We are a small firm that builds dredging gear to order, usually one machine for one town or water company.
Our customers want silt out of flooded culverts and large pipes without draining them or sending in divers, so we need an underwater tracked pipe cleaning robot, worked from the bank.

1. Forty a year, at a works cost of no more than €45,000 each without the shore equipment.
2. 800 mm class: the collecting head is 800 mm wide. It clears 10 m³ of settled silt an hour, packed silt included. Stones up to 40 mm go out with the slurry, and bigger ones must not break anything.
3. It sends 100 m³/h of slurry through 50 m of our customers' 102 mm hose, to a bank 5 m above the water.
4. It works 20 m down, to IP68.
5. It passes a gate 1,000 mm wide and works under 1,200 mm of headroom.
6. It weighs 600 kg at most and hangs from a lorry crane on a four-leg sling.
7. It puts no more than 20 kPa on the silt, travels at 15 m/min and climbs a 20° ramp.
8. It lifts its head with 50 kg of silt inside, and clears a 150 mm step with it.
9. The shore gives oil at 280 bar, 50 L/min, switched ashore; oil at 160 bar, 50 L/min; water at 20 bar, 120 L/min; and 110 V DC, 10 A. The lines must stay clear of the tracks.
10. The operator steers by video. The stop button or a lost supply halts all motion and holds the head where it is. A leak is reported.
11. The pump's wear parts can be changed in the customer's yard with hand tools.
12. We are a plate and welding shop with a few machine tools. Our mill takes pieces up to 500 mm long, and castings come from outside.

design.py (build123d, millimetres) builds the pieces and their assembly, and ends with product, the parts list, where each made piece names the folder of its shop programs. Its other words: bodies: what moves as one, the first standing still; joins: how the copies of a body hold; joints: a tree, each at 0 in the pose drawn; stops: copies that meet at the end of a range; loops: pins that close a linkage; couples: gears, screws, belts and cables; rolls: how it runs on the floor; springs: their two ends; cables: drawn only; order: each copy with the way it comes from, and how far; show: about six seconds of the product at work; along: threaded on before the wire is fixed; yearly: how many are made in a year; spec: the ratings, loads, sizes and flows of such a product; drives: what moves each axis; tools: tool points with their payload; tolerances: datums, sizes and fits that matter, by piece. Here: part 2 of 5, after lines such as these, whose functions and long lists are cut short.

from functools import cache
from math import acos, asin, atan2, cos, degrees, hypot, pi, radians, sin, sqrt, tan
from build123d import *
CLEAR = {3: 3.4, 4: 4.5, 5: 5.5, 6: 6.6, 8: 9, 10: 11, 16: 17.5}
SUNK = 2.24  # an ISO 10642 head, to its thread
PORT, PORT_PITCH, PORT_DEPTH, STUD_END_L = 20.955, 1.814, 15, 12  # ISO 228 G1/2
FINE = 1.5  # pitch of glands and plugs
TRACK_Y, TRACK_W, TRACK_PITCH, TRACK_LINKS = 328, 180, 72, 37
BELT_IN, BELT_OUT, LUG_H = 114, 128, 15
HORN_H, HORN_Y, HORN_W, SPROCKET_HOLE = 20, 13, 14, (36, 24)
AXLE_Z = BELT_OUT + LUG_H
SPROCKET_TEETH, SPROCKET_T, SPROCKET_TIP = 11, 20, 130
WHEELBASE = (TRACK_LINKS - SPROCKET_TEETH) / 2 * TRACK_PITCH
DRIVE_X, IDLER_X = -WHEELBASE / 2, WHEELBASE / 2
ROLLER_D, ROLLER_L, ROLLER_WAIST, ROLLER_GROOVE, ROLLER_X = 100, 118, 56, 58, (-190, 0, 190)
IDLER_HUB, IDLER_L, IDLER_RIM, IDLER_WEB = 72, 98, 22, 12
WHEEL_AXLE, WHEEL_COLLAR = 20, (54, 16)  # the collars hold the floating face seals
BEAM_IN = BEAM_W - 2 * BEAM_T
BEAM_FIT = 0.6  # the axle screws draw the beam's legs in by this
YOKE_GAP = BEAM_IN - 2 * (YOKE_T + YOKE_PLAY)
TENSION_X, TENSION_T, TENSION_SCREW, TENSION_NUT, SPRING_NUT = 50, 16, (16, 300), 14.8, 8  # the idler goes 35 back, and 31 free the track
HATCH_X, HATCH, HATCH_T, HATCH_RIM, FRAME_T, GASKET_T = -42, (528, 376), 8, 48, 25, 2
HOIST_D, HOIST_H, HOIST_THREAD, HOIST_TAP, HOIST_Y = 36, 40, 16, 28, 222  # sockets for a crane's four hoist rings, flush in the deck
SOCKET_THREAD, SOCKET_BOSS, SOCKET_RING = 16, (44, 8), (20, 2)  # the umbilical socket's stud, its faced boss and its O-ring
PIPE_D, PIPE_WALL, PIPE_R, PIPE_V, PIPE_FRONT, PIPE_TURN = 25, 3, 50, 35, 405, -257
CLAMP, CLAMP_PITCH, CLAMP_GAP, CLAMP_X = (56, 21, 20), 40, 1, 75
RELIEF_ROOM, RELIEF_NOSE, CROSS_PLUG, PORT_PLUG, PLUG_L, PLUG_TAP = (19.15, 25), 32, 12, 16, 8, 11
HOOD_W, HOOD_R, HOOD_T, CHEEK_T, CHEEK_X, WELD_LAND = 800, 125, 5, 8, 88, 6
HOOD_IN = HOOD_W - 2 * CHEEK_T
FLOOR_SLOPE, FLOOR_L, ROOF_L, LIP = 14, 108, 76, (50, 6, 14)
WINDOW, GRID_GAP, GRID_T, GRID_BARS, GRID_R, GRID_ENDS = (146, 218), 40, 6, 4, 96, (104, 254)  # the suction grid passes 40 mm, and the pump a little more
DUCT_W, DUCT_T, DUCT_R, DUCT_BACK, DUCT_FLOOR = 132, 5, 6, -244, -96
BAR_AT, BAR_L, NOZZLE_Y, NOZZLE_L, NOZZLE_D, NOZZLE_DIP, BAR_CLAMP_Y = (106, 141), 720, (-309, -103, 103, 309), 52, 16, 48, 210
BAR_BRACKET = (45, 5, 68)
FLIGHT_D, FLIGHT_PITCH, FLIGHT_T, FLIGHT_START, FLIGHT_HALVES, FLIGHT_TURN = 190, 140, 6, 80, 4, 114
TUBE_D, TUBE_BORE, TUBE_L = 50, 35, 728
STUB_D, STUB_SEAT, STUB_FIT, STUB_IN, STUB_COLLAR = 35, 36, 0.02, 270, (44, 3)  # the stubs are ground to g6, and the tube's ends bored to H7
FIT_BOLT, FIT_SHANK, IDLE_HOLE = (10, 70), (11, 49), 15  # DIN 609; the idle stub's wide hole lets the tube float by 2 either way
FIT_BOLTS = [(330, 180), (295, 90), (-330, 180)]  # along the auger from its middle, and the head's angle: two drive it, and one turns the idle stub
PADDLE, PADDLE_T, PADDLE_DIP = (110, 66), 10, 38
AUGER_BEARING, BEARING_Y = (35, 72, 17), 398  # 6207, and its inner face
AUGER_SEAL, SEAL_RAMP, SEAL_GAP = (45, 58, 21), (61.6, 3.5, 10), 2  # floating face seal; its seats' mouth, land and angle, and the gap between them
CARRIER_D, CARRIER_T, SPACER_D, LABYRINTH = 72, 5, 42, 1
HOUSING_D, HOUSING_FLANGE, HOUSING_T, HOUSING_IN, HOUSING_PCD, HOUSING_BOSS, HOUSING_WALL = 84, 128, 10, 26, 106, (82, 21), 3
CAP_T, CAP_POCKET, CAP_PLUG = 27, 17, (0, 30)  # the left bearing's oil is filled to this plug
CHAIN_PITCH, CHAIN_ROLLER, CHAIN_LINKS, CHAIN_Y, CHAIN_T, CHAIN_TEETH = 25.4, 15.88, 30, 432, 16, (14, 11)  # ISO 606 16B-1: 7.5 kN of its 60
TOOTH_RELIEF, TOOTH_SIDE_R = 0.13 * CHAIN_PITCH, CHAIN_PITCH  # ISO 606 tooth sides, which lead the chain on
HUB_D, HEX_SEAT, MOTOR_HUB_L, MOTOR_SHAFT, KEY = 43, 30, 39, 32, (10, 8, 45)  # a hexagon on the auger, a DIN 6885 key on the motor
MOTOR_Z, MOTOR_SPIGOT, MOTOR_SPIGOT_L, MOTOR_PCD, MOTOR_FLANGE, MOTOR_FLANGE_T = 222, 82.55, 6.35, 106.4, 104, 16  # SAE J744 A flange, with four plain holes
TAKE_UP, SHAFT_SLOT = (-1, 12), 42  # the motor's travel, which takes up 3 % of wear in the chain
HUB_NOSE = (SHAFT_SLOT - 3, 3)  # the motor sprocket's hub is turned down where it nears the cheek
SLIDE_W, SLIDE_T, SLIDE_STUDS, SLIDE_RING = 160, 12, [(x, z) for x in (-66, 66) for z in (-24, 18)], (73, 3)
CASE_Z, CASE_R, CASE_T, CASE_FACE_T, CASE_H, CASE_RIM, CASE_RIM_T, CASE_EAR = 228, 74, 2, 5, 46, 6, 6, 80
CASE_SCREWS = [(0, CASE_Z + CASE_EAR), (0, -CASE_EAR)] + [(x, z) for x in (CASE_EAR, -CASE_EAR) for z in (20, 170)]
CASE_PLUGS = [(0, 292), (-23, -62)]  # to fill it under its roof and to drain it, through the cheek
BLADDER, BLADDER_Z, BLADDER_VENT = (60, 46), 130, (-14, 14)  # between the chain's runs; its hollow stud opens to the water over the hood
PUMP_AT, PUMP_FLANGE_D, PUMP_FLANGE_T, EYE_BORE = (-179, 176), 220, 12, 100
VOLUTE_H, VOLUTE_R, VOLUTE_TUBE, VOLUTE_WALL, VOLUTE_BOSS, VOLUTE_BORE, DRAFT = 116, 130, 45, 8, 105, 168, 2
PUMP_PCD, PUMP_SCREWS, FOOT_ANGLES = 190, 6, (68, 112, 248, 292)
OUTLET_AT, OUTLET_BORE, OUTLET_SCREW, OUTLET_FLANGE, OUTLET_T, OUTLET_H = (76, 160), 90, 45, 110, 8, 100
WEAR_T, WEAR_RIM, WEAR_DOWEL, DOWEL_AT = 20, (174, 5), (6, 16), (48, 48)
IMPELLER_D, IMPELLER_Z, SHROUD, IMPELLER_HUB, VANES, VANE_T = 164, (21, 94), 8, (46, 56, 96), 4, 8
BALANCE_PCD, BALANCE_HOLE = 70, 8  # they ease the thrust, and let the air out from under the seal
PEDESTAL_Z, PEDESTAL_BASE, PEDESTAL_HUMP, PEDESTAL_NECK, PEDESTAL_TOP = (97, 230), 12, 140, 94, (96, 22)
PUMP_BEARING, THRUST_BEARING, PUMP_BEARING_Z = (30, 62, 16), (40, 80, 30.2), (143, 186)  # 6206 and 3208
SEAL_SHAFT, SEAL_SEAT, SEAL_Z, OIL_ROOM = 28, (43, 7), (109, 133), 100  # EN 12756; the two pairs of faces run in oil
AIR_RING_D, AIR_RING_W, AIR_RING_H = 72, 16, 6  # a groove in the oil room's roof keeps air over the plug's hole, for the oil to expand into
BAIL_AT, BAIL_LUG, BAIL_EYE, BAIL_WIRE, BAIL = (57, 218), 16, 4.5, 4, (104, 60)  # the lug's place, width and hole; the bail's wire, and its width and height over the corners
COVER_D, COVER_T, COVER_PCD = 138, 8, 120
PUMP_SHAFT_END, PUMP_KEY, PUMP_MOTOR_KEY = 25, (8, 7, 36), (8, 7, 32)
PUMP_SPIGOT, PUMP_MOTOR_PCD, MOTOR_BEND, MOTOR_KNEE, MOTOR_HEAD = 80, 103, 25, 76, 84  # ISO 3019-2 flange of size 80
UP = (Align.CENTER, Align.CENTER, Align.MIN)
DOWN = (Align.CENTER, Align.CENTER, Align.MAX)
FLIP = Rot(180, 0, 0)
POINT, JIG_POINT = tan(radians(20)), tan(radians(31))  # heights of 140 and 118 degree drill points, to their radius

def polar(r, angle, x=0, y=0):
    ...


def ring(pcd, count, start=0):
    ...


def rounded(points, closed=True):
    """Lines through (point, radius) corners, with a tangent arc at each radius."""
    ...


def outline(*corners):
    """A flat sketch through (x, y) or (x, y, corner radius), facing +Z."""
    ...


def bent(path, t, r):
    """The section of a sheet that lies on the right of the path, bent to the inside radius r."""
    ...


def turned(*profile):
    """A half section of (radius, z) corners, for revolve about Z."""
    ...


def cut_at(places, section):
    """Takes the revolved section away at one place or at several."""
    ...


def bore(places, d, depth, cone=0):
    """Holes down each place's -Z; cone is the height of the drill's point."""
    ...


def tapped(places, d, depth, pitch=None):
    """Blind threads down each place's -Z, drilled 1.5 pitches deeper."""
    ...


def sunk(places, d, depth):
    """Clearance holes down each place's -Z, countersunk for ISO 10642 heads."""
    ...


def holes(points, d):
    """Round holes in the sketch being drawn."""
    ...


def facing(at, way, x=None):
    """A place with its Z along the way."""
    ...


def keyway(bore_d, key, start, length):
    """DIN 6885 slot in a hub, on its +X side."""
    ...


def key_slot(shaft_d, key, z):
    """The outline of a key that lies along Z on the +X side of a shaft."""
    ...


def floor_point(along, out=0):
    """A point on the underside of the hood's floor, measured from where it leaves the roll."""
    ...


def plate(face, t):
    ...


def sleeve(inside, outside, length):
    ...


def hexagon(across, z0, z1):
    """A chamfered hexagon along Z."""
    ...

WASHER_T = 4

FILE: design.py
# ================================================================ Hood
@cache
def make_hood_shell():
    """Floor, rolled back and roof in one piece."""
    back = -(HOOD_R - HOOD_T) / tan(radians(FLOOR_SLOPE) / 2)
    with BuildPart() as piece:
        section = bent([(ROOF_L, HOOD_R - HOOD_T), (back, HOOD_R - HOOD_T), floor_point(FLOOR_L, -HOOD_T)], HOOD_T, HOOD_R - HOOD_T)
        extrude(Plane.XZ * section, HOOD_IN / 2, both=True)
        extrude(Plane.XZ * outline((0, 0), *(polar(1.5 * HOOD_R, a) for a in WINDOW)), DUCT_W / 2, both=True, mode=Mode.SUBTRACT)
    return piece.part


@cache
def make_grid_bar():
    """A crescent along the paddles' path. A stone that lodges between two lies within their reach, and is swept off with no edge in its way."""
    a, b = GRID_ENDS
    r, middle = HOOD_R - HOOD_T, (a + b) / 2
    edge = Edge.make_three_point_arc(polar(r - 1, a), polar(GRID_R, middle), polar(r - 1, b))
    back = Edge.make_three_point_arc(polar(r, b), polar(r, middle), polar(r, a))
    return plate(Face(Wire([edge, Edge.make_line(edge @ 1, back @ 0), back, Edge.make_line(back @ 1, edge @ 0)])), GRID_T)


LIP_L, LIP_BEVEL = HOOD_IN / 2, (5, 30)  # the bevel's depth and angle; in two lengths to fit the mill


@cache
def make_wear_lip():
    """A bevelled flat, welded under the floor's edge."""
    with BuildPart() as piece:
        half, t, (deep, angle) = LIP[0] / 2, LIP[1], LIP_BEVEL
        extrude(Plane.YZ * outline((-half, 0), (half - deep / tan(radians(angle)), 0), (half, deep), (half, t), (-half, t)), LIP_L / 2, both=True)
    return piece.part


HOUSING_HOLES = ring(HOUSING_PCD, 4, 45)
MOTOR_HOLES, SLIDE_SLOT = ring(MOTOR_PCD, 4, 45), TAKE_UP[1] - TAKE_UP[0]


def cheek_outline():
    r = HOOD_R + WELD_LAND
    toe = floor_point((CHEEK_X - floor_point(0, WELD_LAND)[0]) / cos(radians(FLOOR_SLOPE)), WELD_LAND)
    return outline((*toe, 3), (CHEEK_X, r, 5), (-r / tan(radians(FLOOR_SLOPE) / 2), r, r))


@cache
def make_left_cheek():
    with BuildPart() as piece:
        with BuildSketch():
            add(cheek_outline())
            holes([(0, 0)], HOUSING_D + 0.4)
            holes(HOUSING_HOLES, 8)
        extrude(amount=CHEEK_T)
    return piece.part


@cache
def make_right_cheek():
    """It rises to carry the auger motor's slide, and is the back of the chain case."""
    top, back = CASE_Z + CASE_EAR + 10, -CHEEK_X
    with BuildPart() as piece:
        with BuildSketch():
            add(cheek_outline())
            add(outline((back, 80), (CHEEK_X, 80), (CHEEK_X, top - 36, 20), (CHEEK_X - 30, top, 20), (back + 12, top, 10), (back, MOTOR_Z, 100)))
            holes([(0, 0)], HOUSING_D + 0.4)
            holes(HOUSING_HOLES + [(x, MOTOR_Z + z) for x, z in SLIDE_STUDS], 8)
            holes(CASE_SCREWS, 6)
            holes(CASE_PLUGS, CROSS_PLUG)
            holes([(BLADDER_VENT[0], BLADDER_Z + BLADDER_VENT[1])], CROSS_PLUG + 0.5)
            with Locations((0, MOTOR_Z + sum(TAKE_UP) / 2)):
                SlotCenterToCenter(SLIDE_SLOT, SHAFT_SLOT, rotation=90, mode=Mode.SUBTRACT)
        extrude(amount=CHEEK_T)
    return piece.part


SEAL_RECESS = (5.4, 1.5)  # for a 2 mm O-ring round a spigot: its diameter over the spigot's, and its depth
SLIDE_PILOT, SLIDE_GROOVE = 7, (4, 2.3)


@cache
def make_motor_slide():
    """The motor is bolted to its underside; its top slides on the cheek, where an O-ring shuts the slot."""
    middle, (wide, deep) = sum(SLIDE_RING) / 2, SLIDE_GROOVE
    with BuildPart() as piece:
        with BuildSketch():
            RectangleRounded(SLIDE_W, MOTOR_FLANGE, 6)
            holes([(0, 0)], SHAFT_SLOT + 2)
            with Locations(*[(x, z - sum(TAKE_UP) / 2) for x, z in SLIDE_STUDS]):
                SlotCenterToCenter(SLIDE_SLOT, CLEAR[8], rotation=90, mode=Mode.SUBTRACT)
        extrude(amount=SLIDE_T)
        bore(Rot(180, 0, 0), MOTOR_SPIGOT + 0.05, SLIDE_PILOT)
        bore(Rot(180, 0, 0), MOTOR_SPIGOT + SEAL_RECESS[0], SEAL_RECESS[1])
        cut_at(Pos(0, 0, SLIDE_T), turned((middle - wide / 2, 0), (middle + wide / 2, 0), (middle + wide / 2, -deep), (middle - wide / 2, -deep)))
        sunk([Pos(x, y, SLIDE_T) for x, y in MOTOR_HOLES], 10, SLIDE_T)
    return piece.part


DUCT_TOP = PUMP_AT[1] - PUMP_FLANGE_T
DUCT_BOTTOM = [(DUCT_BACK, DUCT_TOP), (DUCT_BACK, DUCT_FLOOR + 70), (DUCT_BACK + 70, DUCT_FLOOR), (-sqrt(HOOD_R**2 - DUCT_FLOOR**2), DUCT_FLOOR)]
DUCT_SHOULDER = [polar(HOOD_R, 104), (-108, 126), (-108, DUCT_TOP)]


@cache
def make_duct_back():
    with BuildPart() as piece:
        extrude(Plane.XZ * bent(DUCT_BOTTOM, DUCT_T, DUCT_R), DUCT_W / 2, both=True)
    return piece.part


@cache
def make_duct_front():
    with BuildPart() as piece:
        extrude(Plane.XZ * bent(DUCT_SHOULDER, DUCT_T, DUCT_R), DUCT_W / 2, both=True)
    return piece.part


@cache
def make_duct_side():
    out = DUCT_T + 3
    (x0, z0), (x1, z1), _ = DUCT_SHOULDER
    with BuildPart() as piece:
        with BuildSketch():
            add(outline((DUCT_BACK - out, DUCT_TOP), (DUCT_BACK - out, DUCT_FLOOR + 67, 14), (DUCT_BACK + 67, DUCT_FLOOR - out, 14), (-80, DUCT_FLOOR - out), (-60, -80),
                        (x0 + 2, 0), (x0 + 2, z0 + out), (x1 + out, z1 + out, 4), (x1 + out, DUCT_TOP)))
            holes([(0, 0)], 2 * HOOD_R)
        extrude(amount=DUCT_T)
    return piece.part


FOOT_HOLES, DOWEL_SEAT = [polar(PUMP_PCD / 2, a) for a in FOOT_ANGLES], WEAR_DOWEL[0] - 0.02


@cache
def make_pump_flange():
    with BuildPart() as piece:
        with BuildSketch():
            Circle(PUMP_FLANGE_D / 2)
            holes([(0, 0)], EYE_BORE)
            holes(FOOT_HOLES, CLEAR[8])
            holes([DOWEL_AT], DOWEL_SEAT)
        extrude(amount=PUMP_FLANGE_T)
    return piece.part


@cache
def make_bar_bracket():
    """Stands on the hood's roof and reaches over the jet bar; origin on the bar's axis."""
    width, t, back = BAR_BRACKET
    with BuildPart() as piece:
        extrude(Plane.XZ * bent([(CLAMP[0] / 2 + 2, CLAMP[1]), (-back, CLAMP[1]), (-back, HOOD_R - BAR_AT[1])], t, DUCT_R), width / 2, both=True)
        for s in (-1, 1):
            bore(Pos(s * CLAMP_PITCH / 2, 0, CLAMP[1] + t), CLEAR[6], t)
    return piece.part


NOZZLE_SPIGOT = 14


@cache
def make_jet_bar():
    with BuildPart() as piece:
        Cylinder(PIPE_D / 2, BAR_L)
        Cylinder(PIPE_D / 2 - PIPE_WALL, BAR_L, mode=Mode.SUBTRACT)
        for s in (-1, 1):
            bore(facing((0, 0, s * BAR_L / 2), (0, 0, s)), PORT, PORT_DEPTH)
        for y in NOZZLE_Y:
            bore(facing((PIPE_D / 2, 0, y), (1, 0, 0)), NOZZLE_SPIGOT, PIPE_D / 2)
    return piece.part


NOZZLE_BORE = 4


@cache
def make_jet_nozzle():
    r, spigot, root = NOZZLE_D / 2, NOZZLE_SPIGOT / 2 - 0.05, PIPE_D / 2
    with BuildPart() as piece:
        revolve(turned((NOZZLE_BORE / 2, root - 4), (spigot - 0.5, root - 4), (spigot, root - 3.5), (spigot, root), (r, root), (r, NOZZLE_L - 18), (r - 2, NOZZLE_L - 16),
                       (r - 2, NOZZLE_L - 5), (r - 4, NOZZLE_L), (NOZZLE_BORE / 2, NOZZLE_L)), Axis.Z)
    return piece.part


# ================================================================ Auger
SEAT_DEPTH = TUBE_L / 2 - STUB_IN + 4
BOLT_HEADS = [Rot(0, 0, angle) * facing((TUBE_D / 2, 0, along), (1, 0, 0), (0, 1, 0)) for along, angle in FIT_BOLTS]


@cache
def make_auger_tube():
    """Its ends are bored for the stubs, and its cross holes reamed, once the flights are welded on."""
    with BuildPart() as piece:
        Cylinder(TUBE_D / 2, TUBE_L)
        Cylinder(TUBE_BORE / 2, TUBE_L, mode=Mode.SUBTRACT)
        cut_at(axle_ends(TUBE_L), turned((0, 0), (STUB_SEAT / 2 + 1, 0), (STUB_SEAT / 2, -1), (STUB_SEAT / 2, -SEAT_DEPTH), (0, -SEAT_DEPTH)))
        bore(BOLT_HEADS, FIT_SHANK[0], TUBE_D)
    return piece.part


FLIGHT_SEAM = 0.18  # root gap of the butt weld between two halves


def helicoid(hand, inner, outer, start, end, off=0):
    """The screw surface of a flight between two angles, moved off along its normals."""
    rise = hand * FLIGHT_PITCH / (2 * pi)
    grid = []
    for i in range(25):
        a = radians(start + (end - start) * i / 24)
        radii = [inner + (outer - inner) * j / 8 for j in range(9)]
        grid.append([Vector(r * cos(a), r * sin(a), rise * a) + Vector(rise * sin(a), -rise * cos(a), r).normalized() * off for r in radii])
    return Face.make_surface_from_array_of_points(grid, tol=0.002)


def flight(hand):
    """Half a turn, pressed from a flat ring segment; it rises along +Z."""
    with BuildPart() as piece:
        face = helicoid(hand, TUBE_D / 2 - 3, FLIGHT_D / 2 + 3, -8 * hand, 188 * hand, -FLIGHT_T / 2)
        thicken(face if face.normal_at().Z > 0 else -face, FLIGHT_T)
        with BuildSketch(Plane.XY.offset(-20)):
            Circle(FLIGHT_D / 2)
            Circle(TUBE_D / 2 + 0.05, mode=Mode.SUBTRACT)
            with Locations((0, hand * (FLIGHT_D + FLIGHT_SEAM) / 2)):
                Rectangle(2 * FLIGHT_D, FLIGHT_D, mode=Mode.INTERSECT)
        extrude(amount=FLIGHT_PITCH, mode=Mode.INTERSECT)
    return piece.part


@cache
def make_left_flight():
    return flight(1)


@cache
def make_right_flight():
    return flight(-1)


@cache
def make_paddle():
    with BuildPart() as piece:
        with BuildSketch():
            add(outline((0, -PADDLE[0] / 2), (PADDLE[1], -PADDLE[0] / 2, 2), (PADDLE[1], PADDLE[0] / 2, 2), (0, PADDLE[0] / 2)))
        extrude(amount=PADDLE_T)
    return piece.part


BEARING_OUT, SEAL_HALF = BEARING_Y + AUGER_BEARING[2], AUGER_SEAL[2] / 2
SEAL_Y = BEARING_Y - HOUSING_WALL - SEAL_HALF  # where the seal's two faces meet
CARRIER_Y = SEAL_Y - SEAL_HALF - CARRIER_T
HOUSING_SEAT, HOUSING_CLIP_Z, HOUSING_GROOVE = BEARING_Y - HOOD_W / 2, BEARING_OUT - HOOD_W / 2, (75, 2.65)  # DIN 472
HUB_END = CHAIN_Y + CHAIN_T / 2
HUB_L, JOURNAL_END, STUB_END, STUB_TAP = HUB_END - BEARING_OUT, BEARING_OUT - 0.5, HUB_END - 0.5, 19


def stub(end):
    """Its seat fits the tube. The screw in its end clamps seal carrier, spacer and bearing against its collar."""
    seat, r, collar, back = (STUB_SEAT - STUB_FIT) / 2, STUB_D / 2, STUB_COLLAR[0] / 2, CARRIER_Y - STUB_COLLAR[1]
    with BuildPart(mode=Mode.PRIVATE) as piece:
        revolve(turned((0, STUB_IN), (seat - 1, STUB_IN), (seat, STUB_IN + 3), (seat, back), (collar, back), (collar, CARRIER_Y), (r, CARRIER_Y), (r, end - 2), (r - 1, end), (0, end)), Axis.Z)
        tapped(Pos(0, 0, end), 10, STUB_TAP)
    return piece.part


@cache
def make_idle_stub():
    with BuildPart() as piece:
        add(stub(JOURNAL_END))
        bore(FLIP * BOLT_HEADS[2], IDLE_HOLE, TUBE_D)
    return piece.part


def hex_seat(play=0):
    return outline(*ring((HEX_SEAT - play) / cos(radians(30)), 6))


HEX_PLAY = 0.15


@cache
def make_drive_stub():
    with BuildPart() as piece:
        add(stub(STUB_END))
        with BuildSketch(Plane.XY.offset(JOURNAL_END)):
            Circle(STUB_D)
            add(hex_seat(HEX_PLAY), mode=Mode.SUBTRACT)
        extrude(amount=HUB_L, mode=Mode.SUBTRACT)
        bore(BOLT_HEADS[:2], FIT_SHANK[0], TUBE_D)
    return piece.part


def seal_ramp(face, way):
    """The seat of one half of the floating seal, from its mouth to its floor; the seal's faces meet at z = face."""
    mouth, land, angle = SEAL_RAMP
    cone = SEAL_HALF - SEAL_GAP / 2 - land
    return [(mouth / 2, face + way * SEAL_GAP / 2), (mouth / 2, face + way * (SEAL_HALF - cone)), (mouth / 2 - cone * tan(radians(angle)), face + way * SEAL_HALF)]


@cache
def make_seal_carrier():
    """Turns with the stub, on an O-ring, and holds the floating seal's turning half."""
    r, way, recess, face = CARRIER_D / 2, STUB_D / 2 + 0.03, (STUB_D + SEAL_RECESS[0]) / 2, CARRIER_T + SEAL_HALF
    with BuildPart() as piece:
        revolve(turned((recess, 0), (r - 1, 0), (r, 1), (r, face - SEAL_GAP / 2), *seal_ramp(face, -1), (way, CARRIER_T),
                       (way, SEAL_RECESS[1] + 0.4), (way + 0.4, SEAL_RECESS[1]), (recess, SEAL_RECESS[1])), Axis.Z)
    return piece.part


@cache
def make_bearing_spacer():
    return sleeve(STUB_D + 0.1, SPACER_D, BEARING_Y - CARRIER_Y - CARRIER_T)


@cache
def make_stub_washer():
    return sleeve(CLEAR[10], SPACER_D, WASHER_T)


@cache
def make_bearing_housing():
    """Its flange lies on the outside of a cheek, at z = 0, on flange sealant. Its skirt runs over the seal carrier and keeps stones from the seal."""
    seat, skirt, way, face = AUGER_BEARING[1] / 2, CARRIER_D / 2 + LABYRINTH, AUGER_SEAL[0] / 2 + 2, SEAL_Y - HOOD_W / 2
    r, flange, boss, top = HOUSING_D / 2, HOUSING_FLANGE / 2, HOUSING_BOSS[0] / 2, HOUSING_BOSS[1]
    clip, clip_top = HOUSING_GROOVE[0] / 2, HOUSING_CLIP_Z + HOUSING_GROOVE[1]
    with BuildPart() as piece:
        revolve(turned((skirt, -HOUSING_IN), (r - 2, -HOUSING_IN), (r, 2 - HOUSING_IN), (r, 0), (flange, 0), (flange, HOUSING_T - 1), (flange - 1, HOUSING_T), (boss, HOUSING_T),
                       (boss, top - 1), (boss - 1, top), (seat + 0.8, top), (seat, top - 0.8), (seat, clip_top), (clip, clip_top), (clip, HOUSING_CLIP_Z), (seat, HOUSING_CLIP_Z),
                       (seat, HOUSING_SEAT), (seat - 3.5, HOUSING_SEAT), (seat - 3.5, HOUSING_SEAT - 0.5), (way, HOUSING_SEAT - 0.5), (way, face + SEAL_HALF),
                       *seal_ramp(face, 1)[::-1], (skirt, face + SEAL_GAP / 2)), Axis.Z)
        sunk([Pos(x, y, HOUSING_T) for x, y in HOUSING_HOLES], 8, HOUSING_T)
    return piece.part


@cache
def make_bearing_cap():
    """Shuts the left housing on an O-ring. Bearing and seal run in its oil, as a track roller's do; the chain case's oil serves the right ones."""
    r, pocket, recess = HOUSING_FLANGE / 2, HOUSING_BOSS[0] / 2 + 0.1, (HOUSING_BOSS[0] + SEAL_RECESS[0]) / 2
    with BuildPart() as piece:
        revolve(turned((0, CAP_POCKET), (pocket, CAP_POCKET), (pocket, SEAL_RECESS[1]), (recess, SEAL_RECESS[1]), (recess, 0), (r, 0), (r, CAP_T - 1), (r - 1, CAP_T), (0, CAP_T)), Axis.Z)
        sunk([Pos(x, y, CAP_T) for x, y in HOUSING_HOLES], 8, CAP_T)
        bore(Pos(*CAP_PLUG, CAP_T), CROSS_PLUG, CAP_T - CAP_POCKET)
    return piece.part


def pitch_radius(teeth):
    return CHAIN_PITCH / 2 / sin(pi / teeth)


def tooth_outline(teeth):
    """Roller seats, the first on +X, with straight flanks between them."""
    r, seat = pitch_radius(teeth), CHAIN_ROLLER / 2 + 0.1
    corners = []
    for k in range(teeth):
        a = 360 * k / teeth
        flank = [polar(9, a + s * 30, *polar(seat, a + s * 120, *polar(r, a))) for s in (-1, 1)]
        corners += [flank[0], (*polar(r - 2 * seat, a), seat), flank[1]]
    return outline(*corners)


def tip_radius(teeth):
    return max(hypot(v.X, v.Y) for v in tooth_outline(teeth).vertices())


def tooth_side(teeth, r):
    """The arc of a tooth's side, from where it leaves the wheel's face out to the radius r, as (radius, depth under the face)."""
    start = tip_radius(teeth) - sqrt(TOOTH_RELIEF * (2 * TOOTH_SIDE_R - TOOTH_RELIEF))
    return (start, 0), (r, TOOTH_SIDE_R - sqrt(TOOTH_SIDE_R**2 - (r - start)**2))


WHEEL_HUB = 56


def chain_wheel(teeth, shaft, hub, length):
    start, end = tooth_side(teeth, tip_radius(teeth) + 1)
    with BuildPart(mode=Mode.PRIVATE) as piece:
        Cylinder(hub / 2, length, align=UP)
        extrude(Plane.XY.offset(length - CHAIN_T) * tooth_outline(teeth), CHAIN_T)
        with BuildSketch(Plane((0, 0, length - CHAIN_T), (1, 0, 0), (0, -1, 0)), Plane((0, 0, length), (1, 0, 0), (0, 1, 0))):
            with BuildLine():
                RadiusArc(start, end, -TOOTH_SIDE_R)
                Polyline(end, (end[0], 0), start)
            make_face()
        revolve(axis=Axis.Z, mode=Mode.SUBTRACT)
        revolve(turned((0, 0), (shaft / 2 + 0.5, 0), (shaft / 2, 0.5), (shaft / 2, length), (0, length)), Axis.Z, mode=Mode.SUBTRACT)
    return piece.part


@cache
def make_auger_sprocket():
    with BuildPart() as piece:
        add(chain_wheel(CHAIN_TEETH[0], HEX_SEAT - 0.5, HUB_D, HUB_L))
        extrude(hex_seat(), HUB_L, mode=Mode.SUBTRACT)
    return piece.part


@cache
def make_motor_sprocket():
    with BuildPart() as piece:
        add(chain_wheel(CHAIN_TEETH[1], MOTOR_SHAFT, WHEEL_HUB, MOTOR_HUB_L))
        with BuildSketch():
            Circle(WHEEL_HUB / 2)
            holes([(0, 0)], HUB_NOSE[0])
        extrude(amount=HUB_NOSE[1], mode=Mode.SUBTRACT)
        keyway(MOTOR_SHAFT, KEY, 0, MOTOR_HUB_L)
    return piece.part


def case_outline(r):
    return outline((-r, -r, r), (r, -r, r), (r, CASE_Z + r, r), (-r, CASE_Z + r, r))


def case_rim(t):
    """The chain case is filled to its plug with 2 litres of biodegradable gear oil, which the bladder keeps at the water's pressure."""
    with BuildPart() as piece:
        with BuildSketch():
            add(case_outline(CASE_R + CASE_RIM))
            with Locations(*CASE_SCREWS):
                Circle(8)
            add(case_outline(CASE_R - CASE_T - 1), mode=Mode.SUBTRACT)
            holes(CASE_SCREWS, CLEAR[6])
        extrude(amount=t)
    return piece.part


@cache
def make_case_rim():
    return case_rim(CASE_RIM_T)


@cache
def make_case_gasket():
    return case_rim(GASKET_T)


@cache
def make_case_band():
    """Half of the chain case's wall: a U, rolled from strip; two are butt welded."""
    r, leg = CASE_R - CASE_T, CASE_Z / 2 - 0.02
    with BuildPart() as piece:
        extrude(bent([(-r, leg), (-r, -r), (r, -r), (r, leg)], CASE_T, r), CASE_H, dir=(0, 0, 1))
    return piece.part


@cache
def make_case_face():
    """Thick enough for the full depth, should the bladder's vent choke."""
    return plate(case_outline(CASE_R), CASE_FACE_T)


# ================================================================ Pump
VOLUTE_MID = VOLUTE_H / 2
OUTLET_HOLES = [(x, y) for x in (-OUTLET_SCREW, OUTLET_SCREW) for y in (-OUTLET_SCREW, OUTLET_SCREW)]
PEDESTAL_HOLES = ring(PUMP_PCD, PUMP_SCREWS, 30)
VOLUTE_HOLES = PEDESTAL_HOLES + [(OUTLET_AT[0] + x, OUTLET_AT[1] + y) for x, y in OUTLET_HOLES]
VOLUTE_TAP, EAR_T, GATE_PAD = 15, 8, 2
VOLUTE_EARS = [polar(VOLUTE_R + 8, a) for a in (-10, 130, 230)]  # to clamp and lift it by


def gate_section(w=24):
    """Of a runner, and of the pad where it is cut off."""
    return outline((-w / 2, 0), (2 - w / 2, -7), (w / 2 - 2, -7), (w / 2, 0), (w / 2 - 2, 7), (2 - w / 2, 7))


def discharge(wall):
    """The diffuser and its upturned bowl: outside with the wall, inside without."""
    r, high = OUTLET_BORE / 2 + wall, VOLUTE_MID + 30
    with BuildPart(mode=Mode.PRIVATE) as piece:
        with Locations(facing((OUTLET_AT[0], 0, VOLUTE_MID), (0, 1, 0), (1, 0, 0))):
            Cone(VOLUTE_TUBE - VOLUTE_WALL - 5 + wall, r - 4, OUTLET_AT[1], align=UP)
        lean = high * tan(radians(DRAFT)) if wall else 0
        bowl = turned((0, -r), (r, -r, r - 2), (r, 0), (r - lean, high), (0, high)) if wall else turned((0, -r), (r, -r, r - 2), (r, high), (0, high))
        revolve(Pos(*OUTLET_AT, VOLUTE_MID) * bowl, Axis((*OUTLET_AT, 0), (0, 0, 1)))
    return piece.part


def volute_body(stock=0):
    """The solid outside of the casting, with stock on its two faces."""
    top, lean = VOLUTE_H + stock, tan(radians(DRAFT))
    boss = VOLUTE_BOSS - stock * lean
    with BuildPart(mode=Mode.PRIVATE) as piece:
        revolve(turned((0, -stock), (boss, -stock), (VOLUTE_BOSS + VOLUTE_MID * lean, VOLUTE_MID), (boss, top), (0, top)), Axis.Z)
        with Locations((0, 0, VOLUTE_MID)):
            Torus(VOLUTE_R - VOLUTE_TUBE, VOLUTE_TUBE)
        add(discharge(VOLUTE_WALL))
        with Locations(*[(*at, VOLUTE_MID) for at in (polar(58, a, *OUTLET_AT) for a in range(45, 360, 90))]):
            Cone(19, 16, VOLUTE_MID + 30, align=UP)
        extrude(Pos(-VOLUTE_R - GATE_PAD, 0, VOLUTE_MID) * Plane.YZ.location * gate_section(), GATE_PAD + VOLUTE_WALL / 2, dir=(1, 0, 0))
        split(bisect_by=Plane.XY.offset(top), keep=Keep.BOTTOM)
        with Locations(*[(x, y, VOLUTE_MID) for x, y in VOLUTE_EARS]):
            add(Solid.revolve(turned((0, -EAR_T), (12, -EAR_T), (13, 0), (12, EAR_T), (0, EAR_T)), 360, Axis.Z))
    return piece.part


def volute_room():
    """The chamber round the impeller, and the way out of it."""
    tube = VOLUTE_TUBE - VOLUTE_WALL
    r = VOLUTE_R - VOLUTE_WALL
    with BuildPart(mode=Mode.PRIVATE) as piece:
        revolve(turned((0, VOLUTE_MID - tube), (r, VOLUTE_MID - tube, tube), (r, VOLUTE_MID + tube, tube), (0, VOLUTE_MID + tube)), Axis.Z)
        add(discharge(0))
    return piece.part


@cache
def make_volute():
    with BuildPart() as piece:
        add(volute_body())
        add(volute_room(), mode=Mode.SUBTRACT)
        r = VOLUTE_BORE / 2
        revolve(turned((0, 0), (WEAR_RIM[0] / 2, 0), (WEAR_RIM[0] / 2, WEAR_RIM[1]), (r, WEAR_RIM[1]), (r, VOLUTE_H - 1), (r + 1, VOLUTE_H), (0, VOLUTE_H)), Axis.Z, mode=Mode.SUBTRACT)
        bore([Pos(x, y, VOLUTE_MID + EAR_T) for x, y in VOLUTE_EARS], CLEAR[6], 2 * EAR_T)
        tapped([Pos(x, y, VOLUTE_H) for x, y in VOLUTE_HOLES], 8, VOLUTE_TAP)
        tapped([facing((x, y, 0), (0, 0, -1)) for x, y in FOOT_HOLES], 8, VOLUTE_TAP)
    return piece.part


DOWEL_HOLE = (6.5, 8)


@cache
def make_wear_plate():
    """A dowel in the pump's flange keeps it from turning."""
    r, rim, eye = VOLUTE_BORE / 2 - 0.1, WEAR_RIM[0] / 2 - 0.3, EYE_BORE / 2
    with BuildPart() as piece:
        revolve(turned((eye, 0), (rim, 0), (rim, WEAR_RIM[1]), (r, WEAR_RIM[1]), (r, WEAR_T - 1), (r - 1, WEAR_T), (eye + 3, WEAR_T), (eye, WEAR_T - 3)), Axis.Z)
        bore(facing((*DOWEL_AT, 0), (0, 0, -1)), *DOWEL_HOLE, DOWEL_HOLE[0] / 2 * JIG_POINT)
    return piece.part


def vane(t):
    """One vane, swept back against the turning, which is anticlockwise from above."""
    middle = Edge.make_three_point_arc(polar(40, 0), polar(60, -26), polar(IMPELLER_D / 2 - 7, -52))
    with BuildSketch(mode=Mode.PRIVATE) as sketch:
        SlotArc(middle, t)
    return sketch.face()


def impeller_body(stock=0):
    """The casting, with stock on the faces that are turned."""
    low, top = IMPELLER_Z
    r, hub = IMPELLER_D / 2 + stock, IMPELLER_HUB[0] / 2
    root, lean = top - SHROUD, tan(radians(1.2))
    with BuildPart(mode=Mode.PRIVATE) as piece:
        revolve(turned((0, IMPELLER_HUB[1] - stock), (hub - stock / 10, IMPELLER_HUB[1] - stock), (hub + 1.8, root, 5), (r, root), (r - stock / 4, top + stock),
                       (hub + stock, top + stock), (hub, IMPELLER_HUB[2] + stock), (0, IMPELLER_HUB[2] + stock)), Axis.Z)
        for k in range(VANES):
            turn = Rot(0, 0, 360 * k / VANES)
            loft([turn * Pos(0, 0, z) * vane(VANE_T - 2 + 2 * (z - low) * lean) for z in (low - stock, root + 1)], ruled=True)
        fillet(piece.edges().filter_by(lambda e: abs((e @ 0.5).Z - root) < 0.01 and hub + 10 < hypot((e @ 0.5).X, (e @ 0.5).Y) < IMPELLER_D / 2 - 1), 2.2)
    return piece.part


@cache
def make_impeller():
    with BuildPart() as piece:
        add(impeller_body())
        bore(Pos(0, 0, IMPELLER_HUB[2]), PUMP_SHAFT_END, IMPELLER_HUB[2] - IMPELLER_HUB[1])
        keyway(PUMP_SHAFT_END, PUMP_KEY, IMPELLER_HUB[1], IMPELLER_HUB[2] - IMPELLER_HUB[1])
        bore([Pos(x, y, IMPELLER_Z[1]) for x, y in ring(BALANCE_PCD, VANES, 45)], BALANCE_HOLE, SHROUD + 2)
    return piece.part


PUMP_MOTOR_HOLES = ring(PUMP_MOTOR_PCD, 4, 45)
ORING_Z, ORING_GROOVE = 106, (163.2, 4)
CIRCLIP_Z, CIRCLIP_GROOVE, SHAFT_GROOVE = PUMP_BEARING_Z[1] + THRUST_BEARING[2], (83.5, 2.65), (37.5, 1.85)  # DIN 472 and DIN 471
COVER_Z, COVER_HOLES, COVER_TAP = PEDESTAL_Z[0] + COVER_T, ring(COVER_PCD, 6), 11


def pedestal_neck():
    """The cast outside between the two flanges: a hump over the oil, then the neck round the bearings."""
    base, hump, neck = VOLUTE_H + PEDESTAL_BASE, PEDESTAL_HUMP / 2, PEDESTAL_NECK / 2
    return [(hump, base), (hump, base + 4), (neck, base + 4 + hump - neck, 12), (neck, PEDESTAL_Z[1] - PEDESTAL_TOP[1] + 2)]


# One plug fills the oil room, and shows by milky oil that the outer faces leak; the other shows what has reached the bearings.
OIL_PLUGS = [facing((0, -PEDESTAL_HUMP / 2 + 11, pedestal_neck()[1][1] + 11), (0, -1, 1)), facing((PEDESTAL_NECK / 2, 0, 172), (1, 0, 0))]
OIL_PLUG_DEPTH = 22


def pedestal_top(stock=0):
    """The square motor flange, with draft from the parting at x = 0."""
    half, low, top = PEDESTAL_TOP[0] / 2, PEDESTAL_Z[1] - PEDESTAL_TOP[1], PEDESTAL_Z[1] + stock
    lean = half * tan(radians(DRAFT))
    with BuildPart(mode=Mode.PRIVATE) as piece:
        extrude(Plane.XY.offset(low - lean) * outline((-half, -half, 8), (0, -half - lean), (half, -half, 8), (half, half, 8), (0, half + lean), (-half, half, 8)), 40)
        rise = lean if stock else 0
        extrude(Plane.XZ * outline((-half, low), (0, low - lean), (half, low), (half, top), (0, top + rise), (-half, top)), 2 * half, both=True, mode=Mode.INTERSECT)
    return piece.part


def bail_lug():
    """Cast on the front of the motor flange, with draft."""
    (x, z), r = BAIL_AT, BAIL_LUG / 2
    with BuildPart(mode=Mode.PRIVATE) as piece:
        with BuildSketch(Plane.YZ.offset(PEDESTAL_TOP[0] / 2 - 1)):
            with Locations((0, z)):
                RectangleRounded(BAIL_LUG, BAIL_LUG, 3)
        extrude(amount=x + r - PEDESTAL_TOP[0] / 2, taper=DRAFT)
        fillet(piece.edges().group_by(Axis.X)[-1], 2)
    return piece.part


BAIL_HOLE = facing((BAIL_AT[0], BAIL_LUG / 2, BAIL_AT[1]), (0, 1, 0))
BAIL_HALF, BAIL_BEND = [(1, 0), (BAIL_LUG / 2 + 6, 0), (BAIL[0] / 2, -BAIL[1])], 2 * BAIL_WIRE  # its end, its shoulder and its lower corner
BAIL_PATH = [Vector(0, -y, z) for y, z in BAIL_HALF] + [Vector(0, y, z) for y, z in BAIL_HALF[::-1]]


@cache
def make_pump_bail():
    """Its ends are sprung into the lug; the pedestal is lifted off the volute by it."""
    with BuildPart() as piece:
        with BuildSketch(Plane(BAIL_PATH[0], z_dir=(0, -1, 0))):
            Circle(BAIL_WIRE / 2)
        sweep(path=rounded(list(zip(BAIL_PATH, (0, *[BAIL_BEND] * 4, 0))), closed=False))
    return piece.part


def pedestal_bore():
    """The inside from below: cover, oil room, seal seat, both bearings, circlip and the motor's pilot."""
    (low, top), (lower, upper) = PEDESTAL_Z, PUMP_BEARING_Z
    cover, oil, seal, way = COVER_D / 2 + 0.2, OIL_ROOM / 2, SEAL_SEAT[0] / 2, SEAL_SHAFT / 2 + 3
    small, large, clip, ring_out = PUMP_BEARING[1] / 2, THRUST_BEARING[1] / 2, CIRCLIP_GROOVE[0] / 2, SEAL_RECESS[0] / 2
    return [(cover, low), (cover, COVER_Z), (oil + ring_out, COVER_Z), (oil + ring_out, COVER_Z + SEAL_RECESS[1]), (oil, COVER_Z + SEAL_RECESS[1]), (oil, SEAL_Z[1]),
            (seal + 0.5, SEAL_Z[1]), (seal, SEAL_Z[1] + 0.5), (seal, SEAL_Z[1] + SEAL_SEAT[1]), (way, SEAL_Z[1] + SEAL_SEAT[1]), (way, lower - 0.5), (small, lower - 0.5),
            (small, lower + PUMP_BEARING[2] + 2), (large - 3.5, lower + PUMP_BEARING[2] + 12), (large - 3.5, upper), (large, upper),
            (large, CIRCLIP_Z), (clip, CIRCLIP_Z), (clip, CIRCLIP_Z + CIRCLIP_GROOVE[1]), (large, CIRCLIP_Z + CIRCLIP_GROOVE[1]),
            (large, top - SEAL_RECESS[1]), (large + ring_out, top - SEAL_RECESS[1]), (large + ring_out, top)]

@cache
def make_pedestal():
    """Closes the volute, and holds the seals' oil, both bearings and the motor in line. The upper bearing takes the thrust."""
    low, top = PEDESTAL_Z
    spigot, base, groove = VOLUTE_BORE / 2 - 0.04, VOLUTE_H + PEDESTAL_BASE, ORING_GROOVE[0] / 2
    with BuildPart() as piece:
        revolve(turned((0, low), (spigot - 1, low), (spigot, low + 1), (spigot, ORING_Z - 2), (groove, ORING_Z - 2), (groove, ORING_Z + 2), (spigot, ORING_Z + 2),
                       (spigot, VOLUTE_H), (VOLUTE_BOSS, VOLUTE_H), (VOLUTE_BOSS, base), *pedestal_neck(), (0, pedestal_neck()[-1][1])), Axis.Z)
        add([pedestal_top(), bail_lug()])
        bore(BAIL_HOLE, BAIL_EYE, BAIL_LUG)
        revolve(turned((0, low), *pedestal_bore(), (0, top)), Axis.Z, mode=Mode.SUBTRACT)
        with BuildSketch(Plane.XY.offset(SEAL_Z[1])):
            Circle((AIR_RING_D + AIR_RING_W) / 2)
            holes([(0, 0)], AIR_RING_D - AIR_RING_W)
        extrude(amount=AIR_RING_H, mode=Mode.SUBTRACT)
        bore([Pos(x, y, base) for x, y in PEDESTAL_HOLES], CLEAR[8], PEDESTAL_BASE)
        tapped([Pos(x, y, top) for x, y in PUMP_MOTOR_HOLES], 8, VOLUTE_TAP)
        tapped([facing((x, y, COVER_Z), (0, 0, -1)) for x, y in COVER_HOLES], 6, COVER_TAP)
        tapped(OIL_PLUGS, CROSS_PLUG, PLUG_TAP, FINE)
        bore(OIL_PLUGS[0], CROSS_PLUG - FINE, OIL_PLUG_DEPTH, (CROSS_PLUG - FINE) / 2 * JIG_POINT)
    return piece.part


@cache
def make_seal_cover():
    """Shuts the oil room from below, and holds the outer seal's seat."""
    low, top, r, spigot, seat = PEDESTAL_Z[0], SEAL_Z[0], COVER_D / 2, OIL_ROOM / 2 - 0.03, SEAL_SEAT[0] / 2
    way = SEAL_SHAFT / 2 + 3
    with BuildPart() as piece:
        revolve(turned((way, low), (r, low), (r, COVER_Z), (spigot, COVER_Z), (spigot, top - 0.8), (spigot - 0.8, top), (seat + 0.5, top), (seat, top - 0.5),
                       (seat, top - SEAL_SEAT[1]), (way, top - SEAL_SEAT[1])), Axis.Z)
        sunk([facing((x, y, low), (0, 0, -1)) for x, y in COVER_HOLES], 6, COVER_T)
    return piece.part


SHAFT_Z, SHAFT_SOCKET, SHAFT_RELIEF = (IMPELLER_HUB[1] + 0.5, CIRCLIP_Z + 4), 44, (32.5, 5)
PUMP_KEY_Z, IMPELLER_TAP = (IMPELLER_HUB[1] + IMPELLER_HUB[2]) / 2, 19


@cache
def make_pump_shaft():
    """It hangs by its collar in the upper bearing; the motor's keyed shaft plugs into its top."""
    end, seal, small, large = PUMP_SHAFT_END / 2 - 0.01, SEAL_SHAFT / 2, PUMP_BEARING[0] / 2, THRUST_BEARING[0] / 2
    (low, top), (lower, upper), hub = SHAFT_Z, PUMP_BEARING_Z, IMPELLER_HUB[2]
    shoulder, root, clip, floor = lower + PUMP_BEARING[2], SHAFT_GROOVE[0] / 2, upper - SHAFT_GROOVE[1], top - SHAFT_SOCKET
    socket, relief = PUMP_SHAFT_END / 2 + 0.01, SHAFT_RELIEF[0] / 2
    with BuildPart() as piece:
        revolve(turned((0, low), (end - 0.5, low), (end, low + 0.5), (end, hub), (seal - 0.3, hub), (seal, hub + 1), (seal, lower - 1), (small, lower), (small, shoulder),
                       (small + 3, shoulder), (small + 3, floor - 8), (large, floor - 4), (large, clip), (root, clip), (root, upper), (large, upper), (large, CIRCLIP_Z),
                       (large + 3.5, CIRCLIP_Z), (large + 3.5, top), (socket + 0.8, top), (socket, top - 0.8), (socket, floor + SHAFT_RELIEF[1]),
                       (relief, floor + SHAFT_RELIEF[1]), (relief, floor), (0, floor)), Axis.Z)
        keyway(PUMP_SHAFT_END, PUMP_MOTOR_KEY, floor + SHAFT_RELIEF[1], SHAFT_SOCKET)
        tapped(facing((0, 0, low), (0, 0, -1)), 10, IMPELLER_TAP)
        extrude(key_slot(PUMP_SHAFT_END, PUMP_KEY, PUMP_KEY_Z), PUMP_KEY[1], mode=Mode.SUBTRACT)
    return piece.part


@cache
def make_impeller_washer():
    return sleeve(CLEAR[10], 38, WASHER_T)


def outlet_plate(t):
    with BuildPart() as piece:
        with BuildSketch():
            RectangleRounded(OUTLET_FLANGE, OUTLET_FLANGE, 10)
            holes([(0, 0)], OUTLET_BORE)
            holes(OUTLET_HOLES, CLEAR[8])
        extrude(amount=t)
    return piece.part


@cache
def make_outlet_flange():
    return outlet_plate(OUTLET_T)


@cache
def make_outlet_gasket():
    return outlet_plate(GASKET_T)


OUTLET_D, OUTLET_ROOT, OUTLET_COLLAR, OUTLET_GROOVES = 102, 99, (106, 22), [(36, 48), (56, 68), (76, 88)]


@cache
def make_outlet_stub():
    """Tail for a 102 mm (4 inch) slurry hose, with grooves for its clamps."""
    r, root, collar, inside = OUTLET_D / 2, OUTLET_ROOT / 2, OUTLET_COLLAR[0] / 2, OUTLET_BORE / 2
    grooves = [p for a, b in OUTLET_GROOVES for p in ((r, a), (root, a), (root, b), (r, b))]
    with BuildPart() as piece:
        revolve(turned((inside, 0), (collar, 0), (collar, OUTLET_COLLAR[1]), (r, OUTLET_COLLAR[1] + 4), *grooves, (r, OUTLET_H - 6), (r - 2, OUTLET_H), (inside + 1, OUTLET_H), (inside, OUTLET_H - 1)), Axis.Z)
    return piece.part


# ================================================================ Standard parts
HEX = {6: (10, 4), 8: (13, 5.3), 10: (16, 6.4), 16: (24, 10)}
CAP = {4: 7, 5: 8.5, 6: 10, 8: 13, 10: 16}


def shank(d, length):
    revolve(turned((0, 0), (d / 2, 0), (d / 2, 0.6 - length), (d / 2 - 0.6, -length), (0, -length)), Axis.Z)


@cache
def make_hex_bolt(d, length):
    with BuildPart() as piece:
        shank(d, length)
        add(hexagon(HEX[d][0], 0, HEX[d][1]))
    return piece.part


@cache
def make_cap_screw(d, length):
    with BuildPart() as piece:
        shank(d, length)
        revolve(turned((0, 0), (CAP[d] / 2, 0), (CAP[d] / 2, 0.9 * d), (CAP[d] / 2 - 0.1 * d, d), (0, d)), Axis.Z)
        with BuildSketch(Plane.XY.offset(d)):
            RegularPolygon(0.4 * d, 6, major_radius=False)
        extrude(amount=-0.55 * d, mode=Mode.SUBTRACT)
    return piece.part


@cache
def make_button_screw(d, length, head, high):
    with BuildPart() as piece:
        shank(d, length)
        revolve(turned((0, 0), (head / 2, 0), (head / 2, high / 5), (head / 3, high, head / 4), (0, high)), Axis.Z)
        with BuildSketch(Plane.XY.offset(high)):
            RegularPolygon(0.3 * d, 6, major_radius=False)
        extrude(amount=-0.6 * high, mode=Mode.SUBTRACT)
    return piece.part


@cache
def make_sunk_screw(d, length):
    with BuildPart() as piece:
        shank(d, length)
        revolve(turned((0, 0), (SUNK * d / 2, 0), (0, -SUNK * d / 2)), Axis.Z)
        with BuildSketch():
            RegularPolygon(0.3 * d, 6, major_radius=False)
        extrude(amount=-0.44 * d, mode=Mode.SUBTRACT)
    return piece.part


@cache
def make_rod(d, length):
    with BuildPart() as piece:
        shank(d, length)
    return piece.part


@cache
def make_grub_screw(d, length):
    with BuildPart() as piece:
        shank(d, length)
        with BuildSketch():
            RegularPolygon(d / 4, 6, major_radius=False)
        extrude(amount=-0.39 * d, mode=Mode.SUBTRACT)
    return piece.part


@cache
def make_fit_bolt():
    """Its plain shank fills the holes in both walls of the tube."""
    (d, length), (fit, plain) = FIT_BOLT, FIT_SHANK
    with BuildPart() as piece:
        shank(d, length)
        revolve(turned((0, 0), (fit / 2, 0), (fit / 2, -plain), (d / 2, -plain - 1.5), (0, -plain - 1.5)), Axis.Z)
        add(hexagon(HEX[d][0], 0, HEX[d][1]))
    return piece.part


@cache
def make_dowel():
    r, length = WEAR_DOWEL[0] / 2, WEAR_DOWEL[1]
    with BuildPart() as piece:
        revolve(turned((0, 0), (r - 0.6, 0), (r, 0.6), (r, length - 0.6), (r - 0.6, length), (0, length)), Axis.Z)
    return piece.part


SCREWS = {
    "Tension screw": ("ISO4017", *TENSION_SCREW), "Idler screw": ("ISO10642", 10, 30), "Roller screw": ("ISO4017", 10, 25), "Foot screw": ("ISO4017", 10, 25),
    "Motor screw": ("ISO10642", 10, 45), "Jack screw": ("ISO4017", 8, 35), "End screw, thread lock": ("ISO4017", 10, 20), "Housing screw": ("ISO10642", 8, 20),
    "Cap screw": ("ISO10642", 8, 45), "Impeller screw, thread lock": ("ISO4017", 10, 20), "Sprocket screw, thread lock": ("ISO4762", 10, 35), "Drive screw": ("ISO4762", 10, 35),
    "Hatch screw": ("ISO4762", 8, 20), "Manifold screw": ("ISO4762", 8, 20), "Outlet screw": ("ISO4762", 8, 20), "Volute screw": ("ISO4762", 8, 25),
    "Pedestal screw": ("ISO4762", 8, 25), "Pump motor screw": ("ISO4762", 8, 25), "Stud screw": ("ISO4017", 8, 16), "Lamp screw": ("ISO4017", 8, 16),
    "Clamp screw": ("ISO4762", 6, 40), "Camera screw": ("ISO4762", 6, 12), "Case screw": ("ISO4762", 6, 16), "Valve screw": ("ISO4762", 5, 90),
    "Tray screw": ("ISO4762", 5, 8), "Earth screw": ("ISO4762", 5, 8), "Lid screw": ("ISO4762", 4, 12), "Side screw": ("ISO7380", 6, 25), "Board screw": ("ISO7045", 3, 6),
    "Cover screw": ("ISO10642", 6, 16), "Slide stud": ("ROD", 8, 30), "Hoist plug": ("ISO4026", HOIST_THREAD, 16),
    "Ballast screw": ("ISO10642", 10, 100),
}


def make_screw(name):
    kind, d, length = SCREWS[name]
    if kind in ("ISO7380", "ISO7045"):
        return make_button_screw(d, length, *{"ISO7380": (10.5, 3.3), "ISO7045": (5.6, 2.4)}[kind])
    return {"ISO4017": make_hex_bolt, "ISO4762": make_cap_screw, "ISO10642": make_sunk_screw, "ROD": make_rod, "ISO4026": make_grub_screw}[kind](d, length)


@cache
def make_nut(d, across, high):
    with BuildPart() as piece:
        add(hexagon(across, 0, high))
        bore(Pos(0, 0, high), d, high)
    return piece.part


@cache
def make_ring(inside, outside, width):
    return sleeve(inside, outside, width)


def race(bearing, play=0):
    r, width = bearing[0] / 2 + 4.3 + play, bearing[2]
    return [(r, 0), (r, width / 3 - play), (r + 3, width / 3 - play), (r + 3, 2 * width / 3 + play), (r, 2 * width / 3 + play), (r, width)]


@cache
def make_inner_ring(bearing):
    with BuildPart() as piece:
        revolve(turned((bearing[0] / 2, 0), *race(bearing), (bearing[0] / 2, bearing[2])), Axis.Z)
    return piece.part


@cache
def make_outer_ring(bearing):
    with BuildPart() as piece:
        revolve(turned((bearing[1] / 2, 0), *race(bearing, 0.05), (bearing[1] / 2, bearing[2])), Axis.Z)
    return piece.part


@cache
def make_floating_seal():
    """One half: a lapped iron ring, its face on z = 0, that a rubber ring presses on and keeps from turning in its seat."""
    inside, face = AUGER_SEAL[0] / 2, AUGER_SEAL[1] / 2
    (mouth, _), *ramp = seal_ramp(0, -1)
    with BuildPart() as piece:
        revolve(turned((inside, -0.5), (face - 3, 0), (face, 0), (face, -2), (mouth, -2), *ramp, (face - 3, -SEAL_HALF), (face - 3, 1 - SEAL_HALF), (inside, 1 - SEAL_HALF)), Axis.Z)
    return piece.part


@cache
def make_key(key):
    with BuildPart() as piece:
        with BuildSketch():
            SlotOverall(key[2], key[0])
        extrude(amount=key[1])
    return piece.part


@cache
def make_o_ring(inside, cord):
    with BuildPart() as piece:
        Torus((inside + cord) / 2, cord / 2)
    return piece.part


@cache
def make_circlip(groove):
    """DIN 472, as it lies in its groove."""
    r = groove[0] / 2
    with BuildPart() as piece:
        with BuildSketch():
            Circle(r)
            Circle(r - 4.5, mode=Mode.SUBTRACT)
            Rectangle(r + 1, r / 2, align=(Align.MIN, Align.CENTER), mode=Mode.SUBTRACT)
        extrude(amount=groove[1] - 0.15)
    return piece.part


@cache
def make_shaft_circlip():
    """DIN 471, as it lies in its groove: 4.4 wide at its back, and tapering to its ends."""
    r = SHAFT_GROOVE[0] / 2
    with BuildPart() as piece:
        with BuildSketch():
            with Locations((-1, 0)):
                Circle(r + 3.4)
            Circle(r, mode=Mode.SUBTRACT)
            Rectangle(r + 5, r / 2, align=(Align.MIN, Align.CENTER), mode=Mode.SUBTRACT)
        extrude(amount=SHAFT_GROOVE[1] - 0.1)
    return piece.part


SOCKET_L, SOCKET_STUD, SOCKET_HEX, SOCKET_GROOVE = 30, 25, 32, (2.7, 1.5)


@cache
def make_umbilical_socket():
    """Keyed wet-mate socket with an O-ring in its flange. Poles: 110 V plus and minus, earth, RS-485 A, B and common, video and its screen."""
    stud, r, (wide, deep) = SOCKET_THREAD / 2, SOCKET_RING[0] / 2, SOCKET_GROOVE
    with BuildPart() as piece:
        revolve(turned((0, -SOCKET_STUD), (stud - 1, -SOCKET_STUD), (stud, 1 - SOCKET_STUD), (stud, 8), (10, 8), (10, SOCKET_L - 1), (9, SOCKET_L), (7.8, SOCKET_L),
                       (7.8, SOCKET_L - 10), (0, SOCKET_L - 10)), Axis.Z)
        add(hexagon(SOCKET_HEX, 0, 8))
        cut_at(Pos(), turned((r, 0), (r + wide, 0), (r + wide, deep), (r, deep)))
        bore([Pos(x, y, SOCKET_L - 10) for x, y in [(0, 0), *ring(10, 7)]], 2, 8)
        with Locations((0, 8, SOCKET_L)):
            Box(2, 3, 10, align=DOWN)
    return piece.part


GLAND = {12: (15, 22, 6.6)}


@cache
def make_gland(d):
    across, high, way = GLAND[d]
    with BuildPart() as piece:
        revolve(turned((0, -8), (d / 2, -8), (d / 2, 5.5), (0.55 * across, 5.5), (0.55 * across, high - 5), (0.4 * across, high), (0, high)), Axis.Z)
        add(hexagon(across, 0, 3.5))
        bore(Pos(0, 0, high), way, high + 8)
    return piece.part


# ================================================================ Bought units
def track_places(phase):
    """Where each link lies round the track: X along it, Y outward, on the wheels' centre line."""
    r = SPROCKET_TEETH * TRACK_PITCH / (2 * pi)
    arc, places = pi * r, []
    for k in range(TRACK_LINKS):
        back, s = divmod((k + phase) * TRACK_PITCH, WHEELBASE + arc)
        turn = degrees(max(s - WHEELBASE, 0) / r)
        places.append(Rot(0, 0, 180 * back) * Pos(DRIVE_X + min(s, WHEELBASE), 0) * Rot(0, 0, -turn))
    return places


@cache
def make_track():
    """Rubber on steel cores: tread bars outside, guide horns inside, a hole for each sprocket tooth. Z is across it."""
    with BuildPart() as piece:
        with BuildSketch():
            SlotCenterToCenter(WHEELBASE, 2 * BELT_OUT)
            SlotCenterToCenter(WHEELBASE, 2 * BELT_IN, mode=Mode.SUBTRACT)
        extrude(amount=TRACK_W / 2, both=True)
        bar = outline((-17, BELT_OUT - 4), (17, BELT_OUT - 4), (12, AXLE_Z), (-12, AXLE_Z))
        horn = outline((-16, BELT_IN + 3), (16, BELT_IN + 3), (8, BELT_IN - HORN_H), (-8, BELT_IN - HORN_H))
        lugs = [Solid.extrude(Pos(2 * s, 0, s * 6) * bar, (0, 0, s * (TRACK_W / 2 - 6))) for s in (-1, 1)]
        lugs += [Solid.extrude(Pos(0, 0, s * HORN_Y) * horn, (0, 0, s * HORN_W)) for s in (-1, 1)]
        with Locations(*track_places(0.5)):
            add(lugs)
        long, wide = SPROCKET_HOLE
        gaps = [Pos(0, BELT_IN + 10, 0) * Solid.make_box(long, 32, wide, Plane((-long / 2, -16, -wide / 2)))]
        gaps += [Solid.make_box(10, 6, 30, Plane((-5, BELT_IN - 2, z))) for z in (-TRACK_W / 2 - 2, TRACK_W / 2 - 28)]
        with Locations(*track_places(0)):
            add(gaps, mode=Mode.SUBTRACT)
    return piece.part


ROLLER_AXLE_L, AXLE_TAP = BEAM_IN - BEAM_FIT, 24


def wheel_bore(length, axle_length):
    """The room for the axle and its collars, from +Z to -Z."""
    collar, floor = WHEEL_COLLAR[0] / 2 + 0.5, axle_length / 2 - WHEEL_COLLAR[1] - 0.1
    half = [(collar, length / 2), (collar, floor), (WHEEL_AXLE / 2 + 0.03, floor)]
    return half + [(r, -z) for r, z in half[::-1]]


@cache
def make_track_roller():
    """Two treads, with a waist for the track's guide horns."""
    r, end, groove = ROLLER_D / 2, ROLLER_L / 2, ROLLER_GROOVE / 2
    half = [(ROLLER_WAIST / 2, groove), (r, groove), (r, end - 2), (r - 2, end)]
    with BuildPart() as piece:
        revolve(turned(*[(a, -z) for a, z in half[::-1]], *half, *wheel_bore(ROLLER_L, ROLLER_AXLE_L)), Axis.Z)
    return piece.part


@cache
def make_idler():
    """Hub, web, and a rim that runs between the horns."""
    hub = IDLER_HUB / 2
    half = [(BELT_IN, IDLER_RIM / 2), (BELT_IN - 16, IDLER_RIM / 2), (BELT_IN - 20, IDLER_WEB / 2, 4), (hub + 2, IDLER_WEB / 2, 8), (hub, IDLER_L / 2)]
    with BuildPart() as piece:
        revolve(turned(*[(p[0], -p[1], *p[2:]) for p in half[::-1]], *half, *wheel_bore(IDLER_L, YOKE_GAP)), Axis.Z)
    return piece.part


def axle_ends(length):
    return [facing((0, 0, s * length / 2), (0, 0, s)) for s in (1, -1)]


@cache
def make_axle(length):
    """The fixed part of a roller or an idler."""
    end, collar, back = length / 2, WHEEL_COLLAR[0] / 2, length / 2 - WHEEL_COLLAR[1]
    half = [(WHEEL_AXLE / 2, back), (collar, back), (collar, end - 1), (collar - 1, end), (0, end)]
    with BuildPart() as piece:
        revolve(turned(*[(a, -z) for a, z in half[::-1]], *half), Axis.Z)
        bore(axle_ends(length), 10, AXLE_TAP)
    return piece.part
